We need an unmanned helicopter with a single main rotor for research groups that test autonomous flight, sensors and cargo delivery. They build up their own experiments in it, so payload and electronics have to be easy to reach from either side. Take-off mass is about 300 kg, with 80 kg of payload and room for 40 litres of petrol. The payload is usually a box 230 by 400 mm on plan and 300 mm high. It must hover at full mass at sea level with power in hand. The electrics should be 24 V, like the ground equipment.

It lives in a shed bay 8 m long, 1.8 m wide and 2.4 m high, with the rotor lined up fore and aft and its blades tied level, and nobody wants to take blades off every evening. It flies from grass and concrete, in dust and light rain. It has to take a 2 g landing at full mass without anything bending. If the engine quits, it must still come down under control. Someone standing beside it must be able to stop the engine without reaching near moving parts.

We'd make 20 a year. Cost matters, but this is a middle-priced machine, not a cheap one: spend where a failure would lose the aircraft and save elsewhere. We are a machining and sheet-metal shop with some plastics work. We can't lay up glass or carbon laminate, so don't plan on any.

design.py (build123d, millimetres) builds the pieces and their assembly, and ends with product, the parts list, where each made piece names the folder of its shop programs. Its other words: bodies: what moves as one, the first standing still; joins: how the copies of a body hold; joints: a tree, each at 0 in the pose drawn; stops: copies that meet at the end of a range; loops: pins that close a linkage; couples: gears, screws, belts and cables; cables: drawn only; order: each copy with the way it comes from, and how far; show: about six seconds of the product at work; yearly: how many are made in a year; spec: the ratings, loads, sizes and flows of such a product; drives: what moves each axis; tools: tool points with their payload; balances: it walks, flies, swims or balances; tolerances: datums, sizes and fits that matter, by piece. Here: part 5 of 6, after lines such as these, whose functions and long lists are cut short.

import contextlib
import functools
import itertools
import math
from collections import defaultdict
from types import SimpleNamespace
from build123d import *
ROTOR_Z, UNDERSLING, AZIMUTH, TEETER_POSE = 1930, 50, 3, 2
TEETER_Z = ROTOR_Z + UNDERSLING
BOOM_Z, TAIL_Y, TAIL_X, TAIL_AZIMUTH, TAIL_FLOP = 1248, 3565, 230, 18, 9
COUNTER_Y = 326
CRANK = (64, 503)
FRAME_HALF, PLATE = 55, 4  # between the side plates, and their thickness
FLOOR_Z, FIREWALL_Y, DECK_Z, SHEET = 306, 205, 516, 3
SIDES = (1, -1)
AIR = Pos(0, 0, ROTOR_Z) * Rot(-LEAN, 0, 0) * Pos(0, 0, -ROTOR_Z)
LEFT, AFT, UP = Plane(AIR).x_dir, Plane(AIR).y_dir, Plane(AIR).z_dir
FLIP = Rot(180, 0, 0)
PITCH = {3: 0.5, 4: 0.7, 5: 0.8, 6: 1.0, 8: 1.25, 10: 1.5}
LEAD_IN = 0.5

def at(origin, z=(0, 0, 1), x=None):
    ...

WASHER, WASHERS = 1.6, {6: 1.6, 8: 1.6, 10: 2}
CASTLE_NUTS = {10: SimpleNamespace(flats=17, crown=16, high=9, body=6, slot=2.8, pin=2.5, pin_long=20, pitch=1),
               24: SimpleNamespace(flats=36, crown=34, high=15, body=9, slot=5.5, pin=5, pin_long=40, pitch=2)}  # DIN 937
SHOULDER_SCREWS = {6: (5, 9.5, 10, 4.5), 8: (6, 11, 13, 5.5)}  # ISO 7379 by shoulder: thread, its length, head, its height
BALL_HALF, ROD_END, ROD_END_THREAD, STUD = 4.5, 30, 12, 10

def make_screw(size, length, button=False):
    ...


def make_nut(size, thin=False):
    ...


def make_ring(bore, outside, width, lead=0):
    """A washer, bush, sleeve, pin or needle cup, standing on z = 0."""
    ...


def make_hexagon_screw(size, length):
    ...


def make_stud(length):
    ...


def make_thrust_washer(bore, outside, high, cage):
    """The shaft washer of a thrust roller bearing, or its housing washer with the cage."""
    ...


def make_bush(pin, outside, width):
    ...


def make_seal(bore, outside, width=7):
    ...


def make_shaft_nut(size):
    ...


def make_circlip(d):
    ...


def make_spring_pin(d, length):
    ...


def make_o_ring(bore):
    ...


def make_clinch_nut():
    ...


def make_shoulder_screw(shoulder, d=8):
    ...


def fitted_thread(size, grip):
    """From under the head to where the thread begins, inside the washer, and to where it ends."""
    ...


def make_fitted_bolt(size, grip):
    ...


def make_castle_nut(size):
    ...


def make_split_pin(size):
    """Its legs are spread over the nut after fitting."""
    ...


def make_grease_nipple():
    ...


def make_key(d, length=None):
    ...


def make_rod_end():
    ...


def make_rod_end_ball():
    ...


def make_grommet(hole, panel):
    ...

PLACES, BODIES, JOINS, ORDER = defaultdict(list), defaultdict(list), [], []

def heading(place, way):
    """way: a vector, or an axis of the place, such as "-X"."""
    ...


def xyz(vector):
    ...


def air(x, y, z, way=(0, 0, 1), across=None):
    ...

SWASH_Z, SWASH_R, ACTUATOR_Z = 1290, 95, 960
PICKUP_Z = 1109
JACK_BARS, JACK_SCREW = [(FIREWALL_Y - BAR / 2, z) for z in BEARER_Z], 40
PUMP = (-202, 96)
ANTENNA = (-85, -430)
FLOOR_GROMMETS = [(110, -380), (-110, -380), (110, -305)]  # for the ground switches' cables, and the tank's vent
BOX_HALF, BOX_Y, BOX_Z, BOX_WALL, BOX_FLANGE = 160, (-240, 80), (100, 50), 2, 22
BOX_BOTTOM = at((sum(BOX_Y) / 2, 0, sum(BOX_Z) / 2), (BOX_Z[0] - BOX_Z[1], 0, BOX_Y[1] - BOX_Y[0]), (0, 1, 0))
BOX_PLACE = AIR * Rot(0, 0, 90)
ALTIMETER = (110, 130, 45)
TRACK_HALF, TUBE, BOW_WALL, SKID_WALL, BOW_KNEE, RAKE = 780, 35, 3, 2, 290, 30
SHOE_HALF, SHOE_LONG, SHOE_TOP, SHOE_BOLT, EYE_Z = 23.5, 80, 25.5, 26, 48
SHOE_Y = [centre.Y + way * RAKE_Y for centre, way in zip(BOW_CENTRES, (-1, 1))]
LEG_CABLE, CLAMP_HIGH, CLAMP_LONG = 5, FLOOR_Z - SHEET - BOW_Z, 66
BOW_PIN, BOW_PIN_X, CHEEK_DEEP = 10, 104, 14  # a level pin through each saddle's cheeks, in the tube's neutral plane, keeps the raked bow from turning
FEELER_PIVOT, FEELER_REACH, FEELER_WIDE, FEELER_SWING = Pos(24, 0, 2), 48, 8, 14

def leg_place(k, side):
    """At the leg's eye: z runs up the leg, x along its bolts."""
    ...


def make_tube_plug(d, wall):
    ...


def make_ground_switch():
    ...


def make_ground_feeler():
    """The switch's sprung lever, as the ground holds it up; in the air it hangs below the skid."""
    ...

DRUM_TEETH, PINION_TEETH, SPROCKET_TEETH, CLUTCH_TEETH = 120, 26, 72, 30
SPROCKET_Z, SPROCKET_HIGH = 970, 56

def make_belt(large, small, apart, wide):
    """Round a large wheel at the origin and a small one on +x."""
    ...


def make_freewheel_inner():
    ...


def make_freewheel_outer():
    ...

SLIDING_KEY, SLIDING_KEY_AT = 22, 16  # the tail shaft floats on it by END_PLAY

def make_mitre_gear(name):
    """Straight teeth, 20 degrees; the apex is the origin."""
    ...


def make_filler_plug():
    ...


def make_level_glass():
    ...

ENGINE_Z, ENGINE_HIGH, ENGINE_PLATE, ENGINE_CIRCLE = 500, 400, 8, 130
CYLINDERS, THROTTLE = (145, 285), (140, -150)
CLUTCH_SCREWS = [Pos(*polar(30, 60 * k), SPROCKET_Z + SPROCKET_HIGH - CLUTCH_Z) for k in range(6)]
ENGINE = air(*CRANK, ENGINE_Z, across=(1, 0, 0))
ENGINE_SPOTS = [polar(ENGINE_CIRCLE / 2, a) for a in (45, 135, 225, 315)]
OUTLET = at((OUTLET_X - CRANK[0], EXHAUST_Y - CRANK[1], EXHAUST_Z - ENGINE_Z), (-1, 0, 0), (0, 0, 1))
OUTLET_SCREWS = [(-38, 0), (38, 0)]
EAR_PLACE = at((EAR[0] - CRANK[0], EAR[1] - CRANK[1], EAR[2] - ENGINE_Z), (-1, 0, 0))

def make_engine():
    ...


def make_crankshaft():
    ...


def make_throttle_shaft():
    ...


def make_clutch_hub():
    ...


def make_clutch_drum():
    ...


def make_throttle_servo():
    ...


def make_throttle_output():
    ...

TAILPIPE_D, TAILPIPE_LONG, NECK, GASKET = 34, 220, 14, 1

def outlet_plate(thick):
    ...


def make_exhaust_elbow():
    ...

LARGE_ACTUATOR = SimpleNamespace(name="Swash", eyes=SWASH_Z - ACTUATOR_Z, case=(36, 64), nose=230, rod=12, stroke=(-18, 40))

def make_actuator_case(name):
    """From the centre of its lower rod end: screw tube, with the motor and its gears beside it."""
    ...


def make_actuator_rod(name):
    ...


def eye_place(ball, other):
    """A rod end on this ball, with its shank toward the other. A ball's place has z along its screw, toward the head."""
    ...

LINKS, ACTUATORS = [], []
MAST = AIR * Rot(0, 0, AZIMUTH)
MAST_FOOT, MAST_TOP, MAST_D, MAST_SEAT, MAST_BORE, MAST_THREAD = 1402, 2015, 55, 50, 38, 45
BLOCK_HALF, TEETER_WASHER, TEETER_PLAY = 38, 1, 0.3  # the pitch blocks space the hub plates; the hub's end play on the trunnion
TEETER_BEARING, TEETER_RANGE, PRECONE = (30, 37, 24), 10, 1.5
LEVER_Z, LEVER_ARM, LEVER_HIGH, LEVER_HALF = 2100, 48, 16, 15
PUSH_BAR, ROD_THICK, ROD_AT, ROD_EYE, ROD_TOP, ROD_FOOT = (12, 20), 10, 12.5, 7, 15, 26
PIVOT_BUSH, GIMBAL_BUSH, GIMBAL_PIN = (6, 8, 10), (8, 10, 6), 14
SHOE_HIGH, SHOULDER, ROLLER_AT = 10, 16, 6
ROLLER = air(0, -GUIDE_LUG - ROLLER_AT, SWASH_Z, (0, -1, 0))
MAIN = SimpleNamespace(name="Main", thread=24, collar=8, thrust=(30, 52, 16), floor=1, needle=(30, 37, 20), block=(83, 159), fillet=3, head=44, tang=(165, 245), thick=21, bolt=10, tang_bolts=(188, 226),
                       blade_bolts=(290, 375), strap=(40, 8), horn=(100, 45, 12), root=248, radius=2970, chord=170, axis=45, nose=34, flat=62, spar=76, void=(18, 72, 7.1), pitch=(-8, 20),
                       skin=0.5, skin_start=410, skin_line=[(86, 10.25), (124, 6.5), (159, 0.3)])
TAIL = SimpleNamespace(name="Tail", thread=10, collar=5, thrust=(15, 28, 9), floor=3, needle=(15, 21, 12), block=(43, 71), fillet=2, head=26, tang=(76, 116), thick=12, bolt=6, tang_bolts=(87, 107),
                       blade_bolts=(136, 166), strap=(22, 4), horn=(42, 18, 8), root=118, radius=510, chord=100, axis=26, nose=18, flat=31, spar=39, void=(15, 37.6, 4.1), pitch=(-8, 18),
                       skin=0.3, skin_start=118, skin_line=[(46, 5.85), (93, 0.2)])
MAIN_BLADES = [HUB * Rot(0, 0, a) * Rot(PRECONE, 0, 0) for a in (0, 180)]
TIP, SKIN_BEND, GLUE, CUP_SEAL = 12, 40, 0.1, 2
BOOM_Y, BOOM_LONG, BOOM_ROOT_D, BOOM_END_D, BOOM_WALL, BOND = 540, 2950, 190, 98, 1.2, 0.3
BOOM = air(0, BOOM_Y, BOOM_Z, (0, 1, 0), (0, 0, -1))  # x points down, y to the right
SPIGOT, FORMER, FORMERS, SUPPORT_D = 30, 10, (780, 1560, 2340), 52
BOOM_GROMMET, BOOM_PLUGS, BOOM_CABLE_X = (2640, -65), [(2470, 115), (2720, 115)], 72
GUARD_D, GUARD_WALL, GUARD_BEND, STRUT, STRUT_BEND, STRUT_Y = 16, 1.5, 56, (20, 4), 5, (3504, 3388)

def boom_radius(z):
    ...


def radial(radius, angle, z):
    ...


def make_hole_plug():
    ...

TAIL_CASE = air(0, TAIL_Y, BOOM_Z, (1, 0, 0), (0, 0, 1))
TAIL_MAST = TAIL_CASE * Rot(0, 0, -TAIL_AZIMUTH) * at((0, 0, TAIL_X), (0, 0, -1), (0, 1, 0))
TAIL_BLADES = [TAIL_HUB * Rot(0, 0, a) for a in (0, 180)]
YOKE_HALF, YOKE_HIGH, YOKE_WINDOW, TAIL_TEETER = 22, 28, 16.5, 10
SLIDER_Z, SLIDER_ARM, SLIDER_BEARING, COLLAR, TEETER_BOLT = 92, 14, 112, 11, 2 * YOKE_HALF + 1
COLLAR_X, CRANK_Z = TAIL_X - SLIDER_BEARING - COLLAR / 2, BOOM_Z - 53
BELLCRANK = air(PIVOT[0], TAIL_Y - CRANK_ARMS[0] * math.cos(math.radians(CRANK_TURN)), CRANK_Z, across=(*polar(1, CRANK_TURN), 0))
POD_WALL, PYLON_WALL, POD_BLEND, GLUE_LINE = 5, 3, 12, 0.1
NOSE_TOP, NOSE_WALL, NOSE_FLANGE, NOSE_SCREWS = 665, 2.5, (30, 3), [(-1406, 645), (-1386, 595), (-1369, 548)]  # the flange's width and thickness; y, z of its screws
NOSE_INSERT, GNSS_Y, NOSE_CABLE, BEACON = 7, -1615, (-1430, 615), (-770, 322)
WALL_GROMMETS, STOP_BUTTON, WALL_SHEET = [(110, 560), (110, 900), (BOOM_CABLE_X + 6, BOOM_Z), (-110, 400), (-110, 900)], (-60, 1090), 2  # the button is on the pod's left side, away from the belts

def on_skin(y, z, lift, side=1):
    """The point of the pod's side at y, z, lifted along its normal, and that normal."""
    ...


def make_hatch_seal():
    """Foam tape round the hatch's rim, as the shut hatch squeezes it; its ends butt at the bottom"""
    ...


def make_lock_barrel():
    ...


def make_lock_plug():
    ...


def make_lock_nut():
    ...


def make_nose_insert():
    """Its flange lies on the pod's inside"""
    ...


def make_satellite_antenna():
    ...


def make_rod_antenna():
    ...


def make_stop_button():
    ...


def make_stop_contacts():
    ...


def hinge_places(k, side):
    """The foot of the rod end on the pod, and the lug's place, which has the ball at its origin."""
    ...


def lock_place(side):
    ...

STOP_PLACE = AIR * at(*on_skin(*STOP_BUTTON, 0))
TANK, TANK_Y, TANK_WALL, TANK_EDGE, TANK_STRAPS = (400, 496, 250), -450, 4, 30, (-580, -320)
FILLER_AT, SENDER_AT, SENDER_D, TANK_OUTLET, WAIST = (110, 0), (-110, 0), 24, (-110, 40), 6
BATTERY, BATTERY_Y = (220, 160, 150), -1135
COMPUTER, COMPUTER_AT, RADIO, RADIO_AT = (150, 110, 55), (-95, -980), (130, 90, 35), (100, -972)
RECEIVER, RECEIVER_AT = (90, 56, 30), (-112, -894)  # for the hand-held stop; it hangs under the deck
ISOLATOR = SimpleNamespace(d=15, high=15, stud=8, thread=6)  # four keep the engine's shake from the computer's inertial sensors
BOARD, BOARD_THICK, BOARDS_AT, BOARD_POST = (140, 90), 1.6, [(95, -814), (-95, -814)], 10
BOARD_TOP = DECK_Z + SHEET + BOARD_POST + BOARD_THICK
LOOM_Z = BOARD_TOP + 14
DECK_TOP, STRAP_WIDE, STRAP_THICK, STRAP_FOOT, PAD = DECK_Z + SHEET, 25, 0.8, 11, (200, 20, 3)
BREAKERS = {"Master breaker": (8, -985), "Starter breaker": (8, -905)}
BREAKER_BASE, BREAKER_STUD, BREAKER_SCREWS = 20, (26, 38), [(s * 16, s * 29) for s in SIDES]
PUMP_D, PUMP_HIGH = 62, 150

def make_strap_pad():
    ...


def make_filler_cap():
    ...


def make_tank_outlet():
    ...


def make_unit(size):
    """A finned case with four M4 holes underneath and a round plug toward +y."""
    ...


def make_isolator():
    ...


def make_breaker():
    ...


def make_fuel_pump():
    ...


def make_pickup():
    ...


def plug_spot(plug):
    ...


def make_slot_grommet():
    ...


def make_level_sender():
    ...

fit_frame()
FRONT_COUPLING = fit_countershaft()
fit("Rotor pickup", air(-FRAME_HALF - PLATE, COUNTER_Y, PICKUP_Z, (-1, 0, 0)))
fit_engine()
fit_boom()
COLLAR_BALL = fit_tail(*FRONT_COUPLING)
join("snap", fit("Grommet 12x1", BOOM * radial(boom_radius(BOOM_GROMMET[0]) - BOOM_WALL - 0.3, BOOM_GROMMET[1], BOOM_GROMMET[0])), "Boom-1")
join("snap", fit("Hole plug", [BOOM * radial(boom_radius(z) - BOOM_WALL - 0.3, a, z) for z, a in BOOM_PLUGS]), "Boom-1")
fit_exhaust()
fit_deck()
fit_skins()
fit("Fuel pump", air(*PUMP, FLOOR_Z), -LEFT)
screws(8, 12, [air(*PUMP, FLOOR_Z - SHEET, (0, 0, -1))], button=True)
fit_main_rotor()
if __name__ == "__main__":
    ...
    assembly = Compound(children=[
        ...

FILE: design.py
        *[place * piece for piece in [make_screw(5, 20)] for place in PLACES["Cap screw M5x20"]],  # Cap screw M5x20
        *[place * piece for piece in [make_screw(5, 25)] for place in PLACES["Cap screw M5x25"]],  # Cap screw M5x25
        *[place * piece for piece in [make_screw(5, 35)] for place in PLACES["Cap screw M5x35"]],  # Cap screw M5x35
        *[place * piece for piece in [make_screw(5, 50)] for place in PLACES["Cap screw M5x50"]],  # Cap screw M5x50
        *[place * piece for piece in [make_screw(5, 8)] for place in PLACES["Cap screw M5x8"]],  # Cap screw M5x8
        *[place * piece for piece in [make_screw(6, 10)] for place in PLACES["Cap screw M6x10"]],  # Cap screw M6x10
        *[place * piece for piece in [make_screw(6, 12)] for place in PLACES["Cap screw M6x12"]],  # Cap screw M6x12
        *[place * piece for piece in [make_screw(6, 16)] for place in PLACES["Cap screw M6x16"]],  # Cap screw M6x16
        *[place * piece for piece in [make_screw(6, 25)] for place in PLACES["Cap screw M6x25"]],  # Cap screw M6x25
        *[place * piece for piece in [make_screw(6, 30)] for place in PLACES["Cap screw M6x30"]],  # Cap screw M6x30
        *[place * piece for piece in [make_screw(6, 35)] for place in PLACES["Cap screw M6x35"]],  # Cap screw M6x35
        *[place * piece for piece in [make_screw(6, 45)] for place in PLACES["Cap screw M6x45"]],  # Cap screw M6x45
        *[place * piece for piece in [make_screw(6, 60)] for place in PLACES["Cap screw M6x60"]],  # Cap screw M6x60
        *[place * piece for piece in [make_screw(8, 12)] for place in PLACES["Cap screw M8x12"]],  # Cap screw M8x12
        *[place * piece for piece in [make_screw(8, 16)] for place in PLACES["Cap screw M8x16"]],  # Cap screw M8x16
        *[place * piece for piece in [make_screw(8, 20)] for place in PLACES["Cap screw M8x20"]],  # Cap screw M8x20
        *[place * piece for piece in [make_screw(8, 35)] for place in PLACES["Cap screw M8x35"]],  # Cap screw M8x35

        *[place * piece for piece in [make_screw(8, 40)] for place in PLACES["Cap screw M8x40"]],  # Cap screw M8x40
        *[place * piece for piece in [make_castle_nut(10)] for place in PLACES["Castle nut M10"]],  # Castle nut M10
        *[place * piece for piece in [make_castle_nut(24)] for place in PLACES["Castle nut M24"]],  # Castle nut M24
        *[place * piece for piece in [make_circlip(30)] for place in PLACES["Circlip 30"]],  # Circlip 30
        *[place * piece for piece in [make_circlip(55)] for place in PLACES["Circlip 55"]],  # Circlip 55
        *[place * piece for piece in [make_clinch_nut()] for place in PLACES["Clinch nut M5"]],  # Clinch nut M5
        *[place * piece for piece in [make_clutch_drum()] for place in PLACES["Clutch drum"]],  # Clutch drum
        *[place * piece for piece in [make_clutch_hub()] for place in PLACES["Clutch hub"]],  # Clutch hub
        *[place * piece for piece in [make_shoulder_screw(2 * LEVER_HALF, 6)] for place in PLACES["Control pivot"]],  # Control pivot
        *[place * piece for piece in [make_crankshaft()] for place in PLACES["Crankshaft"]],  # Crankshaft
        *[place * piece for piece in [make_engine()] for place in PLACES["Engine"]],  # Engine
        *[place * piece for piece in [make_exhaust_elbow()] for place in PLACES["Exhaust elbow"]],  # Exhaust elbow
        *[place * piece for piece in [outlet_plate(GASKET)] for place in PLACES["Exhaust gasket"]],  # Exhaust gasket
        *[place * piece for piece in [make_filler_cap()] for place in PLACES["Filler cap"]],  # Filler cap
        *[place * piece for piece in [make_filler_plug()] for place in PLACES["Filler plug"]],  # Filler plug
        *[place * piece for piece in [make_fitted_bolt(10, 28)] for place in PLACES["Fitted bolt M10 grip 28"]],  # Fitted bolt M10 grip 28
        *[place * piece for piece in [make_fitted_bolt(10, 37)] for place in PLACES["Fitted bolt M10 grip 37"]],  # Fitted bolt M10 grip 37
        *[place * piece for piece in [make_fitted_bolt(10, 49)] for place in PLACES["Fitted bolt M10 grip 49"]],  # Fitted bolt M10 grip 49
        *[place * piece for piece in [make_fitted_bolt(6, 20)] for place in PLACES["Fitted bolt M6 grip 20"]],  # Fitted bolt M6 grip 20
        *[place * piece for piece in [make_fitted_bolt(6, 28)] for place in PLACES["Fitted bolt M6 grip 28"]],  # Fitted bolt M6 grip 28
        *[place * piece for piece in [make_fitted_bolt(6, 64)] for place in PLACES["Fitted bolt M6 grip 64"]],  # Fitted bolt M6 grip 64
        *[place * piece for piece in [make_fitted_bolt(8, 100)] for place in PLACES["Fitted bolt M8 grip 100"]],  # Fitted bolt M8 grip 100
        *[place * piece for piece in [make_unit(COMPUTER)] for place in PLACES["Flight computer"]],  # Flight computer
        *[place * piece for piece in [make_isolator()] for place in PLACES["Isolator"]],  # Isolator
        *[place * piece for piece in [make_freewheel_inner()] for place in PLACES["Freewheel inner"]],  # Freewheel inner
        *[place * piece for piece in [make_freewheel_outer()] for place in PLACES["Freewheel outer"]],  # Freewheel outer
        *[place * piece for piece in [make_fuel_pump()] for place in PLACES["Fuel pump"]],  # Fuel pump
        *[place * piece for piece in [make_bush(*GIMBAL_BUSH)] for place in PLACES["Gimbal bush"]],  # Gimbal bush
        *[place * piece for piece in [make_ring(0, GIMBAL_BUSH[0], GIMBAL_PIN, LEAD_IN)] for place in PLACES["Gimbal pin"]],  # Gimbal pin
        *[place * piece for piece in [make_grease_nipple()] for place in PLACES["Grease nipple"]],  # Grease nipple
        *[place * piece for piece in [make_grommet(12, BOOM_WALL + 0.4)] for place in PLACES["Grommet 12x1"]],  # Grommet 12x1
        *[place * piece for piece in [make_grommet(26, WALL_SHEET)] for place in PLACES["Grommet 26x2"]],  # Grommet 26x2
        *[place * piece for piece in [make_grommet(26, SHEET)] for place in PLACES["Grommet 26x3"]],  # Grommet 26x3
        *[place * piece for piece in [make_ground_feeler()] for place in PLACES["Ground feeler"]],  # Ground feeler
        *[place * piece for piece in [make_ground_switch()] for place in PLACES["Ground switch"]],  # Ground switch
        *[place * piece for piece in [make_tube_plug(GUARD_D, GUARD_WALL)] for place in PLACES["Guard plug"]],  # Guard plug
        *[place * piece for piece in [make_hatch_seal()] for place in PLACES["Hatch seal left"]],  # Hatch seal left
        *[place * piece for piece in [mirror(make_hatch_seal(), Plane.YZ)] for place in PLACES["Hatch seal right"]],  # Hatch seal right
        *[place * piece for piece in [make_hole_plug()] for place in PLACES["Hole plug"]],  # Hole plug
        *[place * piece for piece in [make_hexagon_screw(6, JACK_SCREW)] for place in PLACES["Jack screw"]],  # Jack screw
        *[place * piece for piece in [make_key(55)] for place in PLACES["Key 16x10x63"]],  # Key 16x10x63
        *[place * piece for piece in [make_key(20, SLIDING_KEY)] for place in PLACES["Key 6x6x22"]],  # Key 6x6x22
        *[place * piece for piece in [make_key(20)] for place in PLACES["Key 6x6x32"]],  # Key 6x6x32
        *[place * piece for piece in [make_key(30)] for place in PLACES["Key 8x7x32"]],  # Key 8x7x32
        *[place * piece for piece in [make_key(25)] for place in PLACES["Key 8x7x50"]],  # Key 8x7x50
        *[place * piece for piece in [make_level_glass()] for place in PLACES["Level glass"]],  # Level glass
        *[place * piece for piece in [make_level_sender()] for place in PLACES["Level sender"]],  # Level sender
        *[place * piece for piece in [make_lock_barrel()] for place in PLACES["Lock barrel"]],  # Lock barrel
        *[place * piece for piece in [make_nut(10)] for place in PLACES["Lock nut M10"]],  # Lock nut M10
        *[place * piece for piece in [make_nut(5)] for place in PLACES["Lock nut M5"]],  # Lock nut M5
        *[place * piece for piece in [make_nut(6)] for place in PLACES["Lock nut M6"]],  # Lock nut M6
        *[place * piece for piece in [make_nut(8)] for place in PLACES["Lock nut M8"]],  # Lock nut M8
        *[place * piece for piece in [make_lock_plug()] for place in PLACES["Lock plug"]],  # Lock plug
        *[place * piece for piece in [make_lock_nut()] for place in PLACES["Lock ring nut"]],  # Lock ring nut
        *[place * piece for piece in [make_belt(SPROCKET_TEETH, CLUTCH_TEETH, math.hypot(CRANK[0], CRANK[1] - COUNTER_Y), 50)] for place in PLACES["Lower belt"]],  # Lower belt
        *[place * piece for piece in [make_ring(*MAIN.needle, 1)] for place in PLACES["Main needle bearing"]],  # Main needle bearing
        *[place * piece for piece in [make_ring(*MAIN.needle[:2], MAIN.needle[2] + CUP_SEAL, 1)] for place in PLACES["Main sealed bearing"]],  # Main sealed bearing
        *[place * piece for piece in [make_thrust_washer(*MAIN.thrust, True)] for place in PLACES["Main thrust race"]],  # Main thrust race
        *[place * piece for piece in [make_thrust_washer(*MAIN.thrust, False)] for place in PLACES["Main thrust washer"]],  # Main thrust washer
        *[place * piece for piece in [make_breaker()] for place in PLACES["Master breaker"]],  # Master breaker
        *[place * piece for piece in [make_nose_insert()] for place in PLACES["Nose insert"]],  # Nose insert
        *[place * piece for piece in [make_o_ring(25)] for place in PLACES["O-ring 25"]],  # O-ring 25
        *[place * piece for piece in [make_o_ring(49)] for place in PLACES["O-ring 49"]],  # O-ring 49
        *[place * piece for piece in [make_o_ring(54)] for place in PLACES["O-ring 54"]],  # O-ring 54
        *[place * piece for piece in [make_o_ring(65)] for place in PLACES["O-ring 65"]],  # O-ring 65
        *[place * piece for piece in [make_bush(*PIVOT_BUSH)] for place in PLACES["Pivot bush"]],  # Pivot bush
        *[place * piece for piece in [make_shoulder_screw(SHOULDER)] for place in PLACES["Pivot screw"]],  # Pivot screw
        *[place * piece for piece in [make_ring(8.2, 16, 1)] for place in PLACES["Pivot washer"]],  # Pivot washer
        *[place * piece for piece in [make_ring(8.04, 10, 10)] for place in PLACES["Plain bush"]],  # Plain bush
        *[place * piece for piece in [make_unit(ALTIMETER)] for place in PLACES["Radio altimeter"]],  # Radio altimeter
        *[place * piece for piece in [make_unit(RADIO)] for place in PLACES["Radio modem"]],  # Radio modem
        *[place * piece for piece in [make_rod_antenna()] for place in PLACES["Rod antenna"]],  # Rod antenna
        *[place * piece for piece in [make_rod_end()] for place in PLACES["Rod end"]],  # Rod end
        *[place * piece for piece in [make_rod_end_ball()] for place in PLACES["Rod end ball"]],  # Rod end ball
        *[place * piece for piece in [make_pickup()] for place in PLACES["Rotor pickup"]],  # Rotor pickup
        *[place * piece for piece in [make_satellite_antenna()] for place in PLACES["Satellite antenna"]],  # Satellite antenna
        *[place * piece for piece in [make_ring(0, 35, 7, LEAD_IN)] for place in PLACES["Sealing cap"]],  # Sealing cap
        *[place * piece for piece in [make_shaft_nut(30)] for place in PLACES["Shaft nut M30"]],  # Shaft nut M30
        *[place * piece for piece in [make_shaft_nut(45)] for place in PLACES["Shaft nut M45"]],  # Shaft nut M45
        *[place * piece for piece in [make_shaft_nut(50)] for place in PLACES["Shaft nut M50"]],  # Shaft nut M50
        *[place * piece for piece in [make_seal(20, 35)] for place in PLACES["Shaft seal 20x35"]],  # Shaft seal 20x35
        *[place * piece for piece in [make_seal(25, 40)] for place in PLACES["Shaft seal 25x40"]],  # Shaft seal 25x40
        *[place * piece for piece in [make_ring(29.1, SUPPORT_D, 16, 1)] for place in PLACES["Shaft support"]],  # Shaft support
        *[place * piece for piece in [make_ring(19.4, 29, 16, 2)] for place in PLACES["Shaft support ring"]],  # Shaft support ring
        *[place * piece for piece in [make_tube_plug(TUBE, SKID_WALL)] for place in PLACES["Skid plug"]],  # Skid plug
        *[place * piece for piece in [make_slot_grommet()] for place in PLACES["Slot grommet"]],  # Slot grommet
        *[place * piece for piece in [make_split_pin(10)] for place in PLACES["Split pin 2.5x20"]],  # Split pin 2.5x20
        *[place * piece for piece in [make_split_pin(24)] for place in PLACES["Split pin 5x40"]],  # Split pin 5x40
        *[place * piece for piece in [make_mitre_gear("Splitter")] for place in PLACES["Splitter gear"]],  # Splitter gear
        *[place * piece for piece in [make_spring_pin(5, 18)] for place in PLACES["Spring pin 5x18"]],  # Spring pin 5x18
        *[place * piece for piece in [make_spring_pin(5, 32)] for place in PLACES["Spring pin 5x32"]],  # Spring pin 5x32
        *[place * piece for piece in [make_spring_pin(6, 32)] for place in PLACES["Spring pin 6x32"]],  # Spring pin 6x32
        *[place * piece for piece in [make_spring_pin(6, 40)] for place in PLACES["Spring pin 6x40"]],  # Spring pin 6x40
        *[place * piece for piece in [make_spring_pin(8, 40)] for place in PLACES["Spring pin 8x40"]],  # Spring pin 8x40
        *[place * piece for piece in [make_spring_pin(BOW_PIN, 60)] for place in PLACES["Spring pin 10x60"]],  # Spring pin 10x60
        *[place * piece for piece in [make_breaker()] for place in PLACES["Starter breaker"]],  # Starter breaker
        *[place * piece for piece in [make_stop_button()] for place in PLACES["Stop button"]],  # Stop button
        *[place * piece for piece in [make_stop_contacts()] for place in PLACES["Stop contacts"]],  # Stop contacts
        *[place * piece for piece in [make_unit(RECEIVER)] for place in PLACES["Stop receiver"]],  # Stop receiver
        *[place * piece for piece in [make_strap_pad()] for place in PLACES["Strap pad"]],  # Strap pad
        *[place * piece for piece in [make_stud(95)] for place in PLACES["Stud M6x95"]],  # Stud M6x95
        *[place * piece for piece in [make_stud(20)] for place in PLACES["Stud M6x20"]],  # Stud M6x20
        *[place * piece for piece in [make_stud(35)] for place in PLACES["Stud M6x35"]],  # Stud M6x35
        *[place * piece for piece in [make_actuator_case("Swash")] for place in PLACES["Swash actuator"]],  # Swash actuator
        *[place * piece for piece in [make_actuator_rod("Swash")] for place in PLACES["Swash actuator rod"]],  # Swash actuator rod
        *[place * piece for piece in [make_actuator_case("Tail")] for place in PLACES["Tail actuator"]],  # Tail actuator
        *[place * piece for piece in [make_actuator_rod("Tail")] for place in PLACES["Tail actuator rod"]],  # Tail actuator rod
        *[place * piece for piece in [make_mitre_gear("Tail")] for place in PLACES["Tail gear"]],  # Tail gear
        *[place * piece for piece in [make_ring(*TAIL.needle, 1)] for place in PLACES["Tail needle bearing"]],  # Tail needle bearing
        *[place * piece for piece in [make_ring(*TAIL.needle[:2], TAIL.needle[2] + CUP_SEAL, 1)] for place in PLACES["Tail sealed bearing"]],  # Tail sealed bearing
        *[place * piece for piece in [make_thrust_washer(*TAIL.thrust, True)] for place in PLACES["Tail thrust race"]],  # Tail thrust race
        *[place * piece for piece in [make_thrust_washer(*TAIL.thrust, False)] for place in PLACES["Tail thrust washer"]],  # Tail thrust washer
        *[place * piece for piece in [make_tank_outlet()] for place in PLACES["Tank outlet"]],  # Tank outlet
        *[place * piece for piece in [make_ring(*TEETER_BEARING, 1)] for place in PLACES["Teeter bearing"]],  # Teeter bearing
        *[place * piece for piece in [make_shoulder_screw(TEETER_BOLT)] for place in PLACES["Teeter bolt"]],  # Teeter bolt
        *[place * piece for piece in [make_ring(32, 48, TEETER_WASHER)] for place in PLACES["Teeter washer"]],  # Teeter washer
        *[place * piece for piece in [make_nut(6, True)] for place in PLACES["Thin nut M6"]],  # Thin nut M6
        *[place * piece for piece in [make_throttle_output()] for place in PLACES["Throttle output"]],  # Throttle output
        *[place * piece for piece in [make_throttle_servo()] for place in PLACES["Throttle servo"]],  # Throttle servo
        *[place * piece for piece in [make_throttle_shaft()] for place in PLACES["Throttle shaft"]],  # Throttle shaft
        *[place * piece for piece in [make_belt(DRUM_TEETH, PINION_TEETH, COUNTER_Y, 62)] for place in PLACES["Upper belt"]],  # Upper belt
        *[place * piece for piece in [make_ring(10.5, 20, WASHERS[10])] for place in PLACES["Washer M10"]],  # Washer M10
        *[place * piece for piece in [make_ring(4.3, 12, 1)] for place in PLACES["Washer M4"]],  # Washer M4
        *[place * piece for piece in [make_ring(5.3, 15, 1)] for place in PLACES["Washer M5"]],  # Washer M5
        *[place * piece for piece in [make_ring(6.4, 12, WASHER)] for place in PLACES["Washer M6"]],  # Washer M6
        *[place * piece for piece in [make_ring(8.4, 16, WASHER)] for place in PLACES["Washer M8"]],  # Washer M8
    ])

CASE_STEEL, FOAM = "case-hardening steel 16MnCr5", "foam"
AL6061, AL7075, AL5052, ALLOY, MILD, STAINLESS = "aluminium 6061-T6", "aluminium 7075-T6", "aluminium 5052-H32", "alloy steel 42CrMo4", "mild steel S235", "stainless steel 304"
GREY, BLADE_GREY, BRIGHT, BLACK, BURNT, DARK_STEEL = "#97a6b4 paint", "#a3a29e paint", "aluminium", "#17181a paint", "#3b3733 paint", "blackened steel"
ROD_END_NAME = "ball joint head M6 with tapped shank, lined, 6.8 kN"
ENGINE_NAME = "two-cylinder two-stroke aero engine, 45 kW at 6050 rpm, with starter, alternator, dual ignition, speed pickup, head temperature senders and two carburettors"


def made(piece, material, finish, **more):
    return piece, {"folder": piece.lower().replace(" ", "_"), "material": material, "finish": finish, **more}


def bought(piece, name, material=None, finish=None, grams=None, **more):
    return piece, {"bought": name, **({"material": material, "finish": finish, "grams": grams} if material else {}), **more}


def thread(male, d, start, end, pitch=None):
    return {"male": male, "d": d, "pitch": pitch or PITCH[d], "from": xyz(start), "to": xyz(end)}


def fitted_bolt(size, grip):
    plain, length = fitted_thread(size, grip)
    return bought(f"Fitted bolt M{size} grip {grip}", f"close-tolerance hexagon bolt M{size}, 10.9, plain shank {plain}", "steel", "zinc steel", round(0.0062 * size ** 2 * (length + 1.8 * size)),
                  threads=[thread(True, size, (0, 0, -plain), (0, 0, -length))])


def castle_nut(size, grams):
    nut = CASTLE_NUTS[size]
    return bought(f"Castle nut M{size}", f"thin castle nut DIN 937 M{size} x {nut.pitch}", "steel", "zinc steel", grams, threads=[thread(False, size, (0, 0, 0), (0, 0, nut.high), nut.pitch)])


def tapped_at(places, d, depth):
    return [thread(False, d, p.position, (p * Pos(0, 0, -depth)).position) for p in places]


def joint(name, kind, on, moves, place, axis="+Z", **more):
    return {"name": name, "type": kind, "on": on, "moves": moves, "at": xyz(place.position), "axis": xyz(heading(place, axis)), **more}


def loop(first, second, place, axis="+Z", **more):
    return {"between": [first, second], "at": xyz(place.position), "axis": xyz(heading(place, axis)), **more}


def hatch_joints(side, hand):
    upper, lower = (hinge_places(k, side)[1].position for k in range(2))
    return [joint(f"{hand} lock", "hinge", f"{hand} hatch", f"{hand} lock", lock_place(side), range=[0, 90], holds_by=[f"Lock barrel-{1 + (side < 0)}", f"Lock plug-{1 + (side < 0)}"]),
            joint(f"{hand} hatch", "hinge", "frame", f"{hand} hatch", at(lower, (upper - lower) * side), range=[0, 106], after={f"{hand} lock": 90}, holds_by="hand")]


SWASH, LEVER = MAST * Pos(0, 0, SWASH_Z), MAST * Pos(0, 0, LEVER_Z)
JOINTS = [
    joint("rotor", "hinge", "frame", "mast", LEVER * Pos(0, 0, -400)),
    joint("countershaft", "hinge", "frame", "countershaft", air(0, COUNTER_Y, BOOM_Z)),
    joint("crankshaft", "hinge", "frame", "crankshaft", ENGINE * Pos(0, 0, ENGINE_HIGH)),
    joint("tail shaft", "hinge", "frame", "tail shaft", BOOM),
    joint("tail rotor", "hinge", "frame", "tail mast", TAIL_CASE, "-Z"),
    joint("throttle", "hinge", "frame", "throttle", ENGINE * Pos(*THROTTLE, ENGINE_HIGH), range=[0, 80]),
    joint("teeter", "hinge", "mast", "hub", MAST * Pos(0, 0, TEETER_Z), "+X", range=[-TEETER_RANGE - TEETER_POSE, TEETER_RANGE - TEETER_POSE], holds_by="load"),
    joint("tail teeter", "hinge", "tail mast", "tail hub", TAIL_MAST, "+X", range=[-TAIL_TEETER - TAIL_FLOP, TAIL_TEETER - TAIL_FLOP], holds_by="load"),
    *[joint(f"{name}blade {k + 1} pitch", "hinge", f"{name}hub", f"{name}blade {k + 1}", place * Pos(0, sum(r.block) / 2, 0), "+Y", range=list(r.pitch))
      for name, r, places in (("", MAIN, MAIN_BLADES), ("tail ", TAIL, TAIL_BLADES)) for k, place in enumerate(places)],
    joint("collective", "slide", "mast", "push bar", MAST * Pos(0, 0, MAST_TOP), range=list(LARGE_ACTUATOR.stroke)),
    joint("lever", "hinge", "push bar", "lever", LEVER, "+Y"),
    joint("rocker", "hinge", "push bar", "rocker", SWASH, "+Y"),
    *[joint(f"control rod {k + 1}", "hinge", "rocker", f"control rod {k + 1}", SWASH * Pos(s * ROD_FOOT, 0, 0), "+Y") for k, s in enumerate(SIDES)],
    joint("gimbal", "hinge", "rocker", "gimbal", SWASH, "+X"),
    joint("swashplate", "hinge", "gimbal", "swashplate", SWASH),
    joint("guide roller", "slide", "swashplate", "guide roller", ROLLER, range=[5 - ROLLER_AT, SHOULDER - ROLLER_AT - 5]),
    joint("slider", "slide", "tail mast", "slider", TAIL_MAST * Pos(0, 0, SLIDER_Z), range=[-6, 13]),
    joint("collar", "hinge", "slider", "collar", TAIL_MAST * Pos(0, 0, TAIL_X - COLLAR_X)),
    joint("bellcrank", "hinge", "frame", "bellcrank", BELLCRANK),
    *[joint(name, "ball", holders[0], name, at(balls[0].position, balls[1].position - balls[0].position)) for name, balls, holders in LINKS],
    # The ends of the three swash actuators' strokes are reached only together: the computer holds the swashplate's tilt to 11 degrees
    *[j for a, name, balls, holders, *_ in ACTUATORS for place in [at(balls[0].position, balls[1].position - balls[0].position)]
      for j in (joint(name + " foot", "ball", holders[0], name + " case", place), joint(name, "slide", name + " case", name + " rod", place * Pos(0, 0, a.nose), range=list(a.stroke)))],
    *[joint(f"feeler {k + 1}", "hinge", "frame", f"feeler {k + 1}", place, "+Y", range=[0, FEELER_SWING], holds_by="load") for k, place in enumerate(PLACES["Ground feeler"])],
    *hatch_joints(1, "left"), *hatch_joints(-1, "right")]
LOOPS = [
    *[loop(f"control rod {k + 1}", "lever", LEVER * Pos(s * ROD_TOP, 0, 0), "+Y") for k, s in enumerate(SIDES)],
    *[loop(name, holders[1], balls[1], type="ball") for name, balls, holders in LINKS],
    *[loop(name + " rod", holders[1], balls[1], type="ball") for _, name, balls, holders, *_ in ACTUATORS],
    loop("bellcrank", "collar", COLLAR_BALL, type="ball"),
    loop("frame", "guide roller", ROLLER, type="slot", along=xyz(UP))]


def cable(d, corners, finish="black rubber", last="frame"):
    """Straight runs between corners (points, or triples in the airframe), joined by bends."""
    points = [c if isinstance(c, Vector) else air(*c).position for c in corners]
    ways = [(b - a).normalized() for a, b in zip(points, points[1:])]
    room = [(b - a).length * (0.49 if 0 < k < len(ways) - 1 else 0.95) for k, (a, b) in enumerate(zip(points, points[1:]))]
    through = [(points[0], ways[0])]
    for corner, a, b, *limits in zip(points[1:], ways, ways[1:], room, room[1:]):
        back = min(5 * d * max(math.tan(math.radians(a.get_angle(b)) / 2), 0.5), *limits)
        through += [(corner - a * back, a), (corner + b * back, b)]
    return {"d": d, "finish": finish, "through": [*[["frame", xyz(p), xyz(way)] for p, way in through], [last, xyz(points[-1]), xyz(ways[-1])]]}


def along(place, *heights):
    return [(place * Pos(0, 0, z)).position for z in heights]


def from_board(plug, rise):
    x, y = plug_spot(plug)
    return [(x, y, BOARD_TOP + 9), (x, y, LOOM_Z + rise)]


def loom(plug, rise, x, y, z):
    """From a board's plug through the deck at x, y, and down to z."""
    return [*from_board(plug, rise), (x, y, LOOM_Z + rise), (x, y, z)]


def unit_plug(size, spot, x, z, rise):
    y, high = spot[1] + size[1] / 2 + 24, DECK_TOP + ISOLATOR.high * (size is COMPUTER) + size[2] / 2 + z
    return [(spot[0] + x, y, high), (spot[0] + x, y + 22 - 1.2 * z, high), (spot[0] + x, y + 22 - 1.2 * z, LOOM_Z + rise)]


def at_actuator(k, lead):
    a, _, balls, *_ = ACTUATORS[k]
    return along(eye_place(*balls) * FLIP * Pos(a.case[1] - a.case[0] / 2 - 11, 0, ROD_END + 8), -lead, 0)


def from_post(post, y):
    return [(post[0], post[1] + 8, post[2] - 7), (post[0], y, post[2] - 7)]


def through_wall(k, x, z, before=45, after=45):
    return [(WALL_GROMMETS[k][0] + x, FIREWALL_Y + y, WALL_GROMMETS[k][1] + z) for y in (-before, after)]


def leg_cable(k, side):
    (x, y), way, leg = FLOOR_GROMMETS[side < 0], 2 * k - 1, leg_place(k, side) * Pos(0, -(TUBE + LEG_CABLE) / 2 - 0.2, 0)
    start = loom(f"switch {2 * k + (side < 0) + 1}", 58 + 6 * (2 * k + (side < 0)), -80 - 8 * k - 16 * (side < 0), -740, 440 - 20 * (side < 0))
    across = [(start[-1][0], -640 + 14 * k, 440), (x, -640 + 14 * k, 440 - 10 * k)] if side > 0 else []
    under = [(side * 186, -310, 262), (side * 186, 40, 262)] if k else [(side * 190, -440, 250)]
    switch = at((side * (TRACK_HALF - SHOE_HALF - 34), SHOE_Y[k], TUBE / 2 + 10), (-side, 0, 0))
    return cable(LEG_CABLE, [*start, *across, (x, y + 5 * way, 410 + 10 * way), (x, y + 5 * way, 256 + 6 * way), *under, *along(leg, 565, 125), *along(switch, 22, 0)], "#5d6772 rubber")


def boom_cable():
    z, angle = BOOM_GROMMET
    formers = [(BOOM * Pos(0, -(boom_radius(f) + SUPPORT_D / 2) / 2, f)).position for f in FORMERS]
    return cable(5, [*loom("tail actuator", 52, 114, -724, 494), (114, -150, 494), (114, -150, 1100), (100, 100, BOOM_Z), *through_wall(2, 0, 0), (BOOM_CABLE_X, BOOM_Y - 40, BOOM_Z), (BOOM_CABLE_X, BOOM_Y + 60, BOOM_Z),
                     *formers, *along(BOOM * radial(0, angle, z), 26, 86), *at_actuator(3, 60)], last="tail actuator case")


BATTERY_PLUS, BATTERY_MINUS = [(s * 60, BATTERY_Y + 55, DECK_TOP + BATTERY[2] + 14) for s in SIDES]
BREAKER_IN, BREAKER_OUT, STARTER_IN, STARTER_OUT = [(x, y - s * BREAKER_STUD[0], DECK_TOP + BREAKER_STUD[1]) for x, y in BREAKERS.values() for s in SIDES]
TANK_REAR = TANK_Y + TANK[1] / 2
NOSE_HOLE, BEACON_FOOT = AIR * at(*on_skin(*NOSE_CABLE, 0)), AIR * at(*on_skin(*BEACON, 0.1, -1))
ALTIMETER_PLUG = BOX_PLACE * BOX_BOTTOM * at((0, ALTIMETER[1] / 2 + 24, (BOX_WALL + ALTIMETER[2]) / 2), (0, 1, 0))
PUMP_TOP, HOSE = FLOOR_Z + PUMP_HIGH, "#2a2622 rubber"

# Rails. 24 V: the battery (25.6 V, 30 Ah, through the master breaker of 30 A) and the engine's alternator (28 V, 15 A, fused at 20 A) feed the power board, 19 A at the peak; each outlet has its fuse.
#   12 V, 2 A: the power board's converter, for radio (0.8 A), altimeter (0.5 A) and beacon (0.25 A), each with its fuse. The starter (90 A) has a pair of its own, through its breaker of 100 A beside the battery.
# Drives. Each actuator holds its driver and position sensor, and has one four-core cable (24 V, return, CAN) from the power board:
#   swashplate 3 x 4 A, tail 1.5 A, throttle 1 A. The flight computer (0.6 A) commands them, and reads the altimeter, over CAN.
# Engine board. Four sealed relays, each with its own driver and command: one grounds each ignition and one stops the fuel pump (1.5 A), all only when energised,
#   so that a dead driver or wire leaves the engine running; the fourth works the starter's solenoid. Pump, solenoid and coils have a fuse each.
#   It passes the rotor's and the engine's pickups, both head temperatures, the fuel level and the four ground switches to the computer.
#   The hand-held stop's receiver (24 V, 0.05 A) works both ignition relays directly, past the computer.
#   The stop button's own contacts ground both ignitions and break the supply of pump and starter. The actuators stay live, as an autorotation needs them.
CABLES = [
    *[cable(6, [start, (*start[:2], high), (*end[:2], high), end], finish) for (x, y, z), _ in [from_board("battery", 0)]
      for start, end, high, finish in ((BATTERY_PLUS, BREAKER_IN, 745, "red rubber"), (BREAKER_OUT, (x + 3.6, y, z), 715, "red rubber"), (BATTERY_MINUS, (x - 3.6, y, z), 745, "black rubber"))],
    cable(7, [*from_post(BATTERY_PLUS, -1010), (*STARTER_IN[:2], BATTERY_PLUS[2] - 7), STARTER_IN], "red rubber"),
    *[cable(7, [*start, (144, -742 + 14 * k, 690), (144, -742 + 14 * k, 455 + 9 * k), (144, 40, 455 + 9 * k), (106 + 8 * k, 100, 555), *through_wall(0, 8 * k - 4, -5, after=60),
                (46 + 8 * k, 320, 560), (46 + 8 * k, CRANK[1] - 129.7, 560)], finish) for k, (start, finish) in enumerate(((from_post(BATTERY_MINUS, -840), "black rubber"), ([STARTER_OUT, (*STARTER_OUT[:2], 702)], "red rubber")))],
    cable(6, [*loom("alternator", 100, 120, -748, 476), (120, 20, 476), (110, 90, 565), *through_wall(0, 0, 5, after=70), *along(ENGINE * radial(89, -55, 58), 60, 0)]),
    cable(6, [*loom("swash actuator 1", 52, 78, -724, 494), (78, 95, 494), (78, 95, 850), *at_actuator(0, 148)], last="swash actuator 1 case"),
    cable(6, [*loom("swash actuator 2", 52, 90, -724, 494), (90, -82, 494), (90, -82, 700), *at_actuator(1, 298)], last="swash actuator 2 case"),
    cable(6, [*loom("swash actuator 3", 52, 102, -724, 494), (102, -13, 494), (102, -13, 760), *at_actuator(2, 120)], last="swash actuator 3 case"),
    boom_cable(),
    cable(5, [*loom("throttle", 52, 126, -724, 494), (126, -60, 494), (126, -60, 900), *through_wall(1, 0, 0), *along(ENGINE * at((THROTTLE[0], THROTTLE[1] - 24, ENGINE_HIGH + ENGINE_PLATE + 32), (0, -1, 0)), 40, 0)]),
    cable(5, [*from_board("computer", 84), (60, -868, LOOM_Z + 84), *unit_plug(COMPUTER, COMPUTER_AT, 6, -5, 84)[::-1]]),
    cable(6, [*from_board("commands", 70), *unit_plug(COMPUTER, COMPUTER_AT, -5, -5, 70)[::-1]]),
    cable(4, [*unit_plug(RADIO, RADIO_AT, -6, 4, 60), *unit_plug(COMPUTER, COMPUTER_AT, 5, 5, 60)[::-1]]),
    cable(4, [*from_board("radio", 56), *unit_plug(RADIO, RADIO_AT, 0, -6, 56)[::-1]]),
    cable(5, [*from_board("engine board", 66), (50, -820, LOOM_Z + 66), *from_board("supply", 66)[::-1]]),
    cable(4, [*unit_plug(RADIO, RADIO_AT, 6, 4, 116), (-112, -722, LOOM_Z + 116), (-112, -722, 390), (*ANTENNA, 390), (*ANTENNA, FLOOR_Z + 13)]),
    cable(3, [(0, GNSS_Y, NOSE_TOP - 14), (0, GNSS_Y, 615), *along(NOSE_HOLE, 50, -50), (-130, -1240, 640), (-130, -1000, 640), *unit_plug(COMPUTER, COMPUTER_AT, -5, 5, 100)[::-1]]),
    cable(4, [*loom("altimeter", 84, 104, -748, 410), (104, -600, 410), (0, -600, 410), (0, -80, 410), (0, -80, 250), (ALTIMETER_PLUG * Pos(0, 0, 30)).position + UP * 80, *along(ALTIMETER_PLUG, 30, 0)]),
    cable(3, [*loom("beacon", 92, 92, -748, 430), (92, -810, 430), (0, -810, 430), (-110, -810, 430), *along(BEACON_FOOT, -45, -8)]),
    *[leg_cable(k, side) for k in range(2) for side in SIDES],
    cable(6, [*loom("stop", 46, -86, -724, 494), (-86, 30, 494), (-86, 30, 690), (200, 30, 690), (200, STOP_BUTTON[0], 900), *along(STOP_PLACE, -130, -POD_WALL - 46)]),
    cable(4, [*loom("receiver", 52, -118, -742, DECK_Z - RECEIVER[2] / 2), (RECEIVER_AT[0], RECEIVER_AT[1] + RECEIVER[1] / 2 + 24, DECK_Z - RECEIVER[2] / 2)]),
    cable(4, [*from_board("level", 290), *[(SENDER_AT[0], TANK_Y, z) for z in (LOOM_Z + 290, DECK_TOP + TANK[2] + 14)]]),
    cable(7, [*loom("engine", 56, -98, -726, 488), (-98, 105, 488), (-105, 105, 900), *through_wall(4, 5, 0, after=60), (-100, CRANK[1], 820), (CRANK[0] - 80, CRANK[1], 820)]),
    cable(4, [*loom("pickup", 52, -124, -724, 494), (-124, 120, 494), (-116, 120, 900), *through_wall(4, -6, 0), (-124, COUNTER_Y, 980), (-124, COUNTER_Y, PICKUP_Z), (-FRAME_HALF - PLATE - 20, COUNTER_Y, PICKUP_Z)]),
    cable(4, [*loom("pump", 52, -136, -724, 476), (-136, -100, 476), *through_wall(3, -6, -3, 90, 40), (PUMP[0], FIREWALL_Y + 40, 397), (PUMP[0], PUMP[1] + PUMP_D / 2, 397)]),
    cable(6, [*[(FILLER_AT[0], TANK_Y, DECK_TOP + TANK[2] + z) for z in (18, 70)], (252, -380, DECK_TOP + TANK[2] + 70), (252, -380, 490), (*FLOOR_GROMMETS[2], 390), (*FLOOR_GROMMETS[2], FLOOR_Z - 16)], HOSE),  # the vent, led overboard
    cable(8, [(TANK_OUTLET[0], TANK_REAR - back, DECK_TOP + z) for back, z in ((10, TANK_OUTLET[1]), (40, TANK_OUTLET[1]), (72, TANK_WALL + 3))], HOSE),  # the pick-up in the tank
    cable(8, [(TANK_OUTLET[0], TANK_REAR + 22, DECK_TOP + TANK_OUTLET[1]), (TANK_OUTLET[0], -110, DECK_TOP + TANK_OUTLET[1]), (-110, 40, 403), *through_wall(3, 4, 3, after=70),
              (PUMP[0], FIREWALL_Y + 70, 420), (PUMP[0], FIREWALL_Y + 20, PUMP_TOP + 42), (PUMP[0], PUMP[1] + 13, PUMP_TOP + 42), (PUMP[0], PUMP[1] + 13, PUMP_TOP + 16)], HOSE),
    cable(8, [(PUMP[0], PUMP[1] - 13, PUMP_TOP + 16), (PUMP[0], PUMP[1] - 13, PUMP_TOP + 43), (PUMP[0] - 30, 190, PUMP_TOP + 50), (PUMP[0] - 10, 330, 600), (100, 330, 611), *along(ENGINE * at((THROTTLE[0] - 22, THROTTLE[1] + 30, CYLINDERS[0] - 34), (-1, 0, 0)), 45, 0)], HOSE),
    cable(8, [point for z, way in zip(CYLINDERS, SIDES) for point in along(ENGINE * at((THROTTLE[0] + 22, THROTTLE[1] + 30, z - 34), (1, 0, 0)), 0, 60)[::way]], HOSE)]


product = {
    "name": "Unmanned single-rotor helicopter",
    "yearly": 20,
    "pieces": dict([
        made("Side plate", AL6061, BRIGHT),
        made("Gear beam", AL6061, BRIGHT),
        made("Cross bar", AL6061, BRIGHT),
        made("Actuator bar", AL6061, BRIGHT),
        made("Main shaft", ALLOY, "steel"),
        made("Upper block", AL6061, BRIGHT),
        made("Shaft spacer", AL6061, BRIGHT),
        made("Lower block", AL6061, BRIGHT),
        made("Drum", AL6061, "black anodised aluminium"),
        made("Teeter stop", "phosphor bronze", "bronze"),
        made("Control rod", ALLOY, "zinc steel"),
        made("Push bar", AL7075, BRIGHT),
        made("Guide shoe", "phosphor bronze", "bronze"),
        made("Mast cap", CASE_STEEL, "steel"),
        made("Lever", AL7075, BRIGHT),
        made("Rocker", AL7075, BRIGHT),
        made("Gimbal ring", AL6061, BRIGHT),
        made("Swash ring", AL6061, BRIGHT),
        made("Swash retainer", AL6061, BRIGHT),
        made("Gimbal retainer", AL6061, BRIGHT),
        made("Swash guide", AL6061, BRIGHT),
        made("Web", AL6061, BRIGHT),
        made("Ball spacer", "stainless steel 303", "stainless steel"),
        made("Standoff", "stainless steel 303", "stainless steel"),
        made("Neck spacer", "stainless steel 303", "stainless steel"),
        made("Floor", AL6061, GREY),
        made("Skid", AL6061, GREY),
        made("Shoe right hand", AL6061, GREY),
        made("Shoe left hand", AL6061, GREY),
        made("Front bow", ALLOY, GREY),
        made("Leg foot", AL6061, GREY),
        made("Rear bow", ALLOY, GREY),
        made("Bow saddle", AL6061, BRIGHT),
        made("Bow cap", AL6061, BRIGHT),
        made("Belly box", AL5052, GREY),
        made("Belly side", AL5052, GREY),
        made("Firewall", AL5052, GREY),
        made("Splitter case", AL6061, BRIGHT),
        made("Splitter shaft", ALLOY, DARK_STEEL),
        made("Splitter cap", AL6061, BRIGHT),
        made("Splitter quill", AL6061, BRIGHT),
        made("Splitter side shaft", ALLOY, DARK_STEEL),
        made("Large flex plate", "stainless spring steel 301", "stainless steel"),
        made("Small flex plate", "stainless spring steel 301", "stainless steel"),
        made("Small hub", AL7075, BRIGHT),
        made("Sliding hub", ALLOY, DARK_STEEL),
        made("Large hub", AL7075, BRIGHT),
        made("Lower countershaft", ALLOY, DARK_STEEL),
        made("Sprocket", AL6061, "black anodised aluminium"),
        made("Shaft block", AL6061, BRIGHT),
        made("Upper countershaft", ALLOY, DARK_STEEL),
        made("Pinion block", AL6061, BRIGHT),
        made("Pinion spacer", ALLOY, DARK_STEEL),
        made("Pinion flange", AL6061, BRIGHT),
        made("Pinion", AL7075, "black anodised aluminium"),
        made("Engine plate", AL6061, BRIGHT),
        made("Engine bearer", AL6061, BRIGHT),
        made("Clutch flange", AL6061, BRIGHT),
        made("Boom", AL5052, GREY),
        made("Rear former", AL6061, BRIGHT),
        made("Middle former", AL6061, BRIGHT),
        made("Front former", AL6061, BRIGHT),
        made("Root ring", AL6061, BRIGHT),
        made("Tail case", AL6061, GREY),
        made("Tail output shaft", ALLOY, DARK_STEEL),
        made("Tail cap", AL6061, GREY),
        made("Tail quill", AL6061, GREY),
        made("Tail side shaft", ALLOY, DARK_STEEL),
        made("Tail ring", AL6061, GREY),
        made("Tail shaft", MILD, BLACK),
        made("Guard", ALLOY, GREY),
        made("Guard strut", AL5052, GREY),
        made("Slider sleeve", "phosphor bronze", "bronze"),

        made("Slider collar", AL6061, BRIGHT),
        made("Collar retainer", AL6061, BRIGHT),
        made("Slider spacer", AL6061, BRIGHT),
        made("Slider arm", AL6061, BRIGHT),
        made("Tail bumper", "acetal (POM)", "black plastic"),
        made("Tail yoke", AL7075, BRIGHT),
        made("Tail thrust collar", ALLOY, DARK_STEEL),
        made("Grease cup", ALLOY, DARK_STEEL),
        made("Tail spindle", CASE_STEEL, "steel"),
        made("Tail strap", AL7075, BRIGHT),
        made("Tail blade", "aluminium 6063-T6", BLADE_GREY),
        made("Tail root plug", AL6061, BRIGHT),
        made("Tail core", FOAM, "#d8d2b0 plastic"),
        made("Tail skin", AL5052, BLADE_GREY),
        made("Tail tip", "PA12", BLADE_GREY),
        made("Tail horn", AL7075, BRIGHT),
        made("Counterweight", "stainless steel 303", "stainless steel"),
        made("Servo plate", AL6061, BRIGHT),
        made("Bellcrank", AL6061, BRIGHT),
        made("Exhaust flange", MILD, BURNT),
        made("Exhaust pipe", MILD, BURNT),
        made("Exhaust cone", MILD, BURNT),
        made("Silencer inlet", MILD, BLACK),
        made("Silencer shell", MILD, BLACK),
        made("Silencer end", MILD, BLACK),
        made("Tailpipe", MILD, BLACK),
        made("Deck", AL6061, BRIGHT),
        made("Power board", "FR4", "green"),
        made("Engine board", "FR4", "green"),
        made("Board cover", "PA12", "grey plastic"),
        made("Cable seal", "rubber NBR", "black rubber"),
        made("Tank cleat", AL6061, BRIGHT),
        made("Tank", "HDPE", "#e8e4d8 plastic"),
        made("Tank strap", STAINLESS, "stainless steel", flexible=True),
        made("Battery strap", STAINLESS, BLACK, flexible=True),
        made("Cargo shelf", AL6061, BRIGHT),
        made("Pod left", "ASA", GREY),
        made("Hatch left", "ASA", GREY),
        made("Hinge lug", AL6061, GREY),
        made("Lock cam", STAINLESS, "stainless steel"),
        made("Pylon left", "ASA", GREY),
        made("Pylon spacer", AL6061, BRIGHT),
        made("Cover left", "PA12", GREY),
        made("Pod right", "ASA", GREY),
        made("Hatch right", "ASA", GREY),
        made("Pylon right", "ASA", GREY),
        made("Cover right", "PA12", GREY),
        made("Nose", "PA12", GREY),
        made("Hub plate", AL7075, BRIGHT),
        made("Pitch block", AL7075, BRIGHT),
        made("Cup spacer", AL6061, BRIGHT),
        made("Main thrust collar", ALLOY, DARK_STEEL),
        made("Main spindle", CASE_STEEL, "steel"),
        made("Main strap", AL7075, BRIGHT),
        made("Main spar", AL6061, BLADE_GREY),
        made("Main root plug", AL6061, BRIGHT),
        made("Blade skin", AL5052, BLADE_GREY),
        made("Main core", FOAM, "#d8d2b0 plastic"),
        made("Nose rod", STAINLESS, "stainless steel"),
        made("Root fairing", "PA12", BLADE_GREY),
        made("Main tip", "PA12", "#55565a paint"),
        made("Main horn", AL7075, BRIGHT),
        bought("Battery", "LiFePO4 battery 25.6 V 30 Ah with protection and thermistor", "ABS", "black plastic", 7600),
        bought("Beacon", "LED beacon 12 V 3 W", "PC", "white plastic", 45),
        bought("Bearing 6004 inner", "BEARING 6004"),
        bought("Bearing 6004 outer", "BEARING 6004"),
        bought("Bearing 6010 inner", "sealed ball bearing 6010-2RS", "steel", "steel", 75),
        bought("Bearing 6010 outer", "sealed ball bearing 6010-2RS", "steel", "steel", 186),
        bought("Bearing 6205 inner", "BEARING 6205"),
        bought("Bearing 6205 outer", "BEARING 6205"),
        bought("Bearing 6210 inner", "sealed ball bearing 6210-2RS", "steel", "steel", 130),
        bought("Bearing 6210 outer", "sealed ball bearing 6210-2RS", "steel", "steel", 333),
        bought("Bearing 6306 inner", "sealed ball bearing 6306-2RS", "steel", "steel", 90),
        bought("Bearing 6306 outer", "sealed ball bearing 6306-2RS", "steel", "steel", 256),
        bought("Bearing 6806 inner", "sealed ball bearing 6806-2RS", "steel", "steel", 8),
        bought("Bearing 6806 outer", "sealed ball bearing 6806-2RS", "steel", "steel", 18),
        bought("Bearing 6820 inner", "sealed ball bearing 6820-2RS", "steel", "steel", 100),
        bought("Bearing 6820 outer", "sealed ball bearing 6820-2RS", "steel", "steel", 210),
        bought("Board post", "hexagon standoff M3 x 10, male-female, brass", "brass", "brass", 2, threads=[thread(True, 3, (0, 0, 0), (0, 0, -6)), thread(False, 3, (0, 0, BOARD_POST), (0, 0, BOARD_POST - 6))]),
        bought("Boom dowel", "hardened dowel pin with extractor thread ISO8735 12 x 24", "steel", "steel", 19),
        bought("Button screw M3x8", "ISO7380 M3x8"),
        bought("Button screw M4x10", "ISO7380 M4x10"),
        bought("Button screw M4x16", "ISO7380 M4x16"),
        bought("Button screw M4x6", "ISO7380 M4x6"),
        bought("Button screw M4x8", "ISO7380 M4x8"),
        bought("Button screw M5x10", "ISO7380 M5x10"),
        bought("Button screw M5x12", "ISO7380 M5x12"),
        bought("Button screw M5x16", "ISO7380 M5x16"),
        bought("Button screw M5x30", "ISO7380 M5x30"),
        bought("Button screw M5x8", "ISO7380 M5x8"),
        bought("Button screw M6x16", "ISO7380 M6x16"),
        bought("Button screw M8x12", "ISO7380 M8x12"),
        bought("Button screw M8x20", "ISO7380 M8x20"),
        bought("Cable tie", "cable tie 4.8 x 200, nylon", "PA6", "#5d6772 plastic", 1.2, flexible=True),
        bought("Cap screw M10x25", "ISO4762 M10x25"),
        bought("Cap screw M3x6", "ISO4762 M3x6"),
        bought("Cap screw M4x10", "ISO4762 M4x10"),
        bought("Cap screw M4x20", "ISO4762 M4x20"),
        bought("Cap screw M5x12", "ISO4762 M5x12"),
        bought("Cap screw M5x14", "ISO4762 M5x14"),
        bought("Cap screw M5x20", "ISO4762 M5x20"),
        bought("Cap screw M5x25", "ISO4762 M5x25"),
        bought("Cap screw M5x35", "ISO4762 M5x35"),
        bought("Cap screw M5x50", "ISO4762 M5x50"),
        bought("Cap screw M5x8", "ISO4762 M5x8"),
        bought("Cap screw M6x10", "ISO4762 M6x10"),
        bought("Cap screw M6x12", "ISO4762 M6x12"),
        bought("Cap screw M6x16", "ISO4762 M6x16"),
        bought("Cap screw M6x25", "ISO4762 M6x25"),
        bought("Cap screw M6x30", "ISO4762 M6x30"),
        bought("Cap screw M6x35", "ISO4762 M6x35"),
        bought("Cap screw M6x45", "ISO4762 M6x45"),
        bought("Cap screw M6x60", "ISO4762 M6x60"),
        bought("Cap screw M8x12", "ISO4762 M8x12"),
        bought("Cap screw M8x16", "ISO4762 M8x16"),
        bought("Cap screw M8x20", "ISO4762 M8x20"),
        bought("Cap screw M8x35", "ISO4762 M8x35"),
        bought("Cap screw M8x40", "ISO4762 M8x40"),
        castle_nut(10, 10),
        castle_nut(24, 62),
        bought("Circlip 30", "shaft circlip DIN 471 30 x 1.5, groove 28.6 x 1.6", "spring steel", DARK_STEEL, 3.2),
        bought("Circlip 55", "shaft circlip DIN 471 55 x 2, groove 52 x 2.15", "spring steel", DARK_STEEL, 11.4),
        bought("Clinch nut M5", "CLINCH M5"),
        bought("Clutch drum", "centrifugal clutch 130, 90 N m, with sprocket 30-8M-50", "steel", DARK_STEEL, 1500, threads=tapped_at(CLUTCH_SCREWS, 4, 10)),
        bought("Clutch hub", "centrifugal clutch 130, 90 N m, with sprocket 30-8M-50", "steel", "steel", 2100),
        bought("Control pivot", "socket shoulder screw 6 x 30, M5", "steel", DARK_STEEL, 11, threads=[thread(True, 5, (0, 0, -2 * LEVER_HALF), (0, 0, -2 * LEVER_HALF - SHOULDER_SCREWS[6][1]))]),
        bought("Crankshaft", ENGINE_NAME, "steel", "steel", 680, threads=tapped_at([Pos(0, 0, SPROCKET_Z + SPROCKET_HIGH - ENGINE_Z + 2)], 10, 25)),
        bought("Engine", ENGINE_NAME, "aluminium", "#4b4c4e paint", 30300, threads=tapped_at([*[p * Pos(x, y) for p in (FLIP, Pos(0, 0, ENGINE_HIGH)) for x, y in ENGINE_SPOTS], *[OUTLET * Pos(x, y) for x, y in OUTLET_SCREWS], EAR_PLACE], 8, 14)),
        bought("Exhaust elbow", "pressed exhaust bend 90 x 1.5, 120 degrees, steel", MILD, BURNT, 340),
        bought("Exhaust gasket", "exhaust gasket 50, graphite on steel core", "steel", "#55565a paint", 9),
        bought("Filler cap", "expanding filler cap 50 with vent nipple, NBR", "rubber NBR", "black rubber", 85),
        bought("Filler plug", "breather plug M10 with sealing collar", "steel", "zinc steel", 16, threads=[thread(True, 10, (0, 0, 0), (0, 0, -8))]),
        fitted_bolt(10, 28),
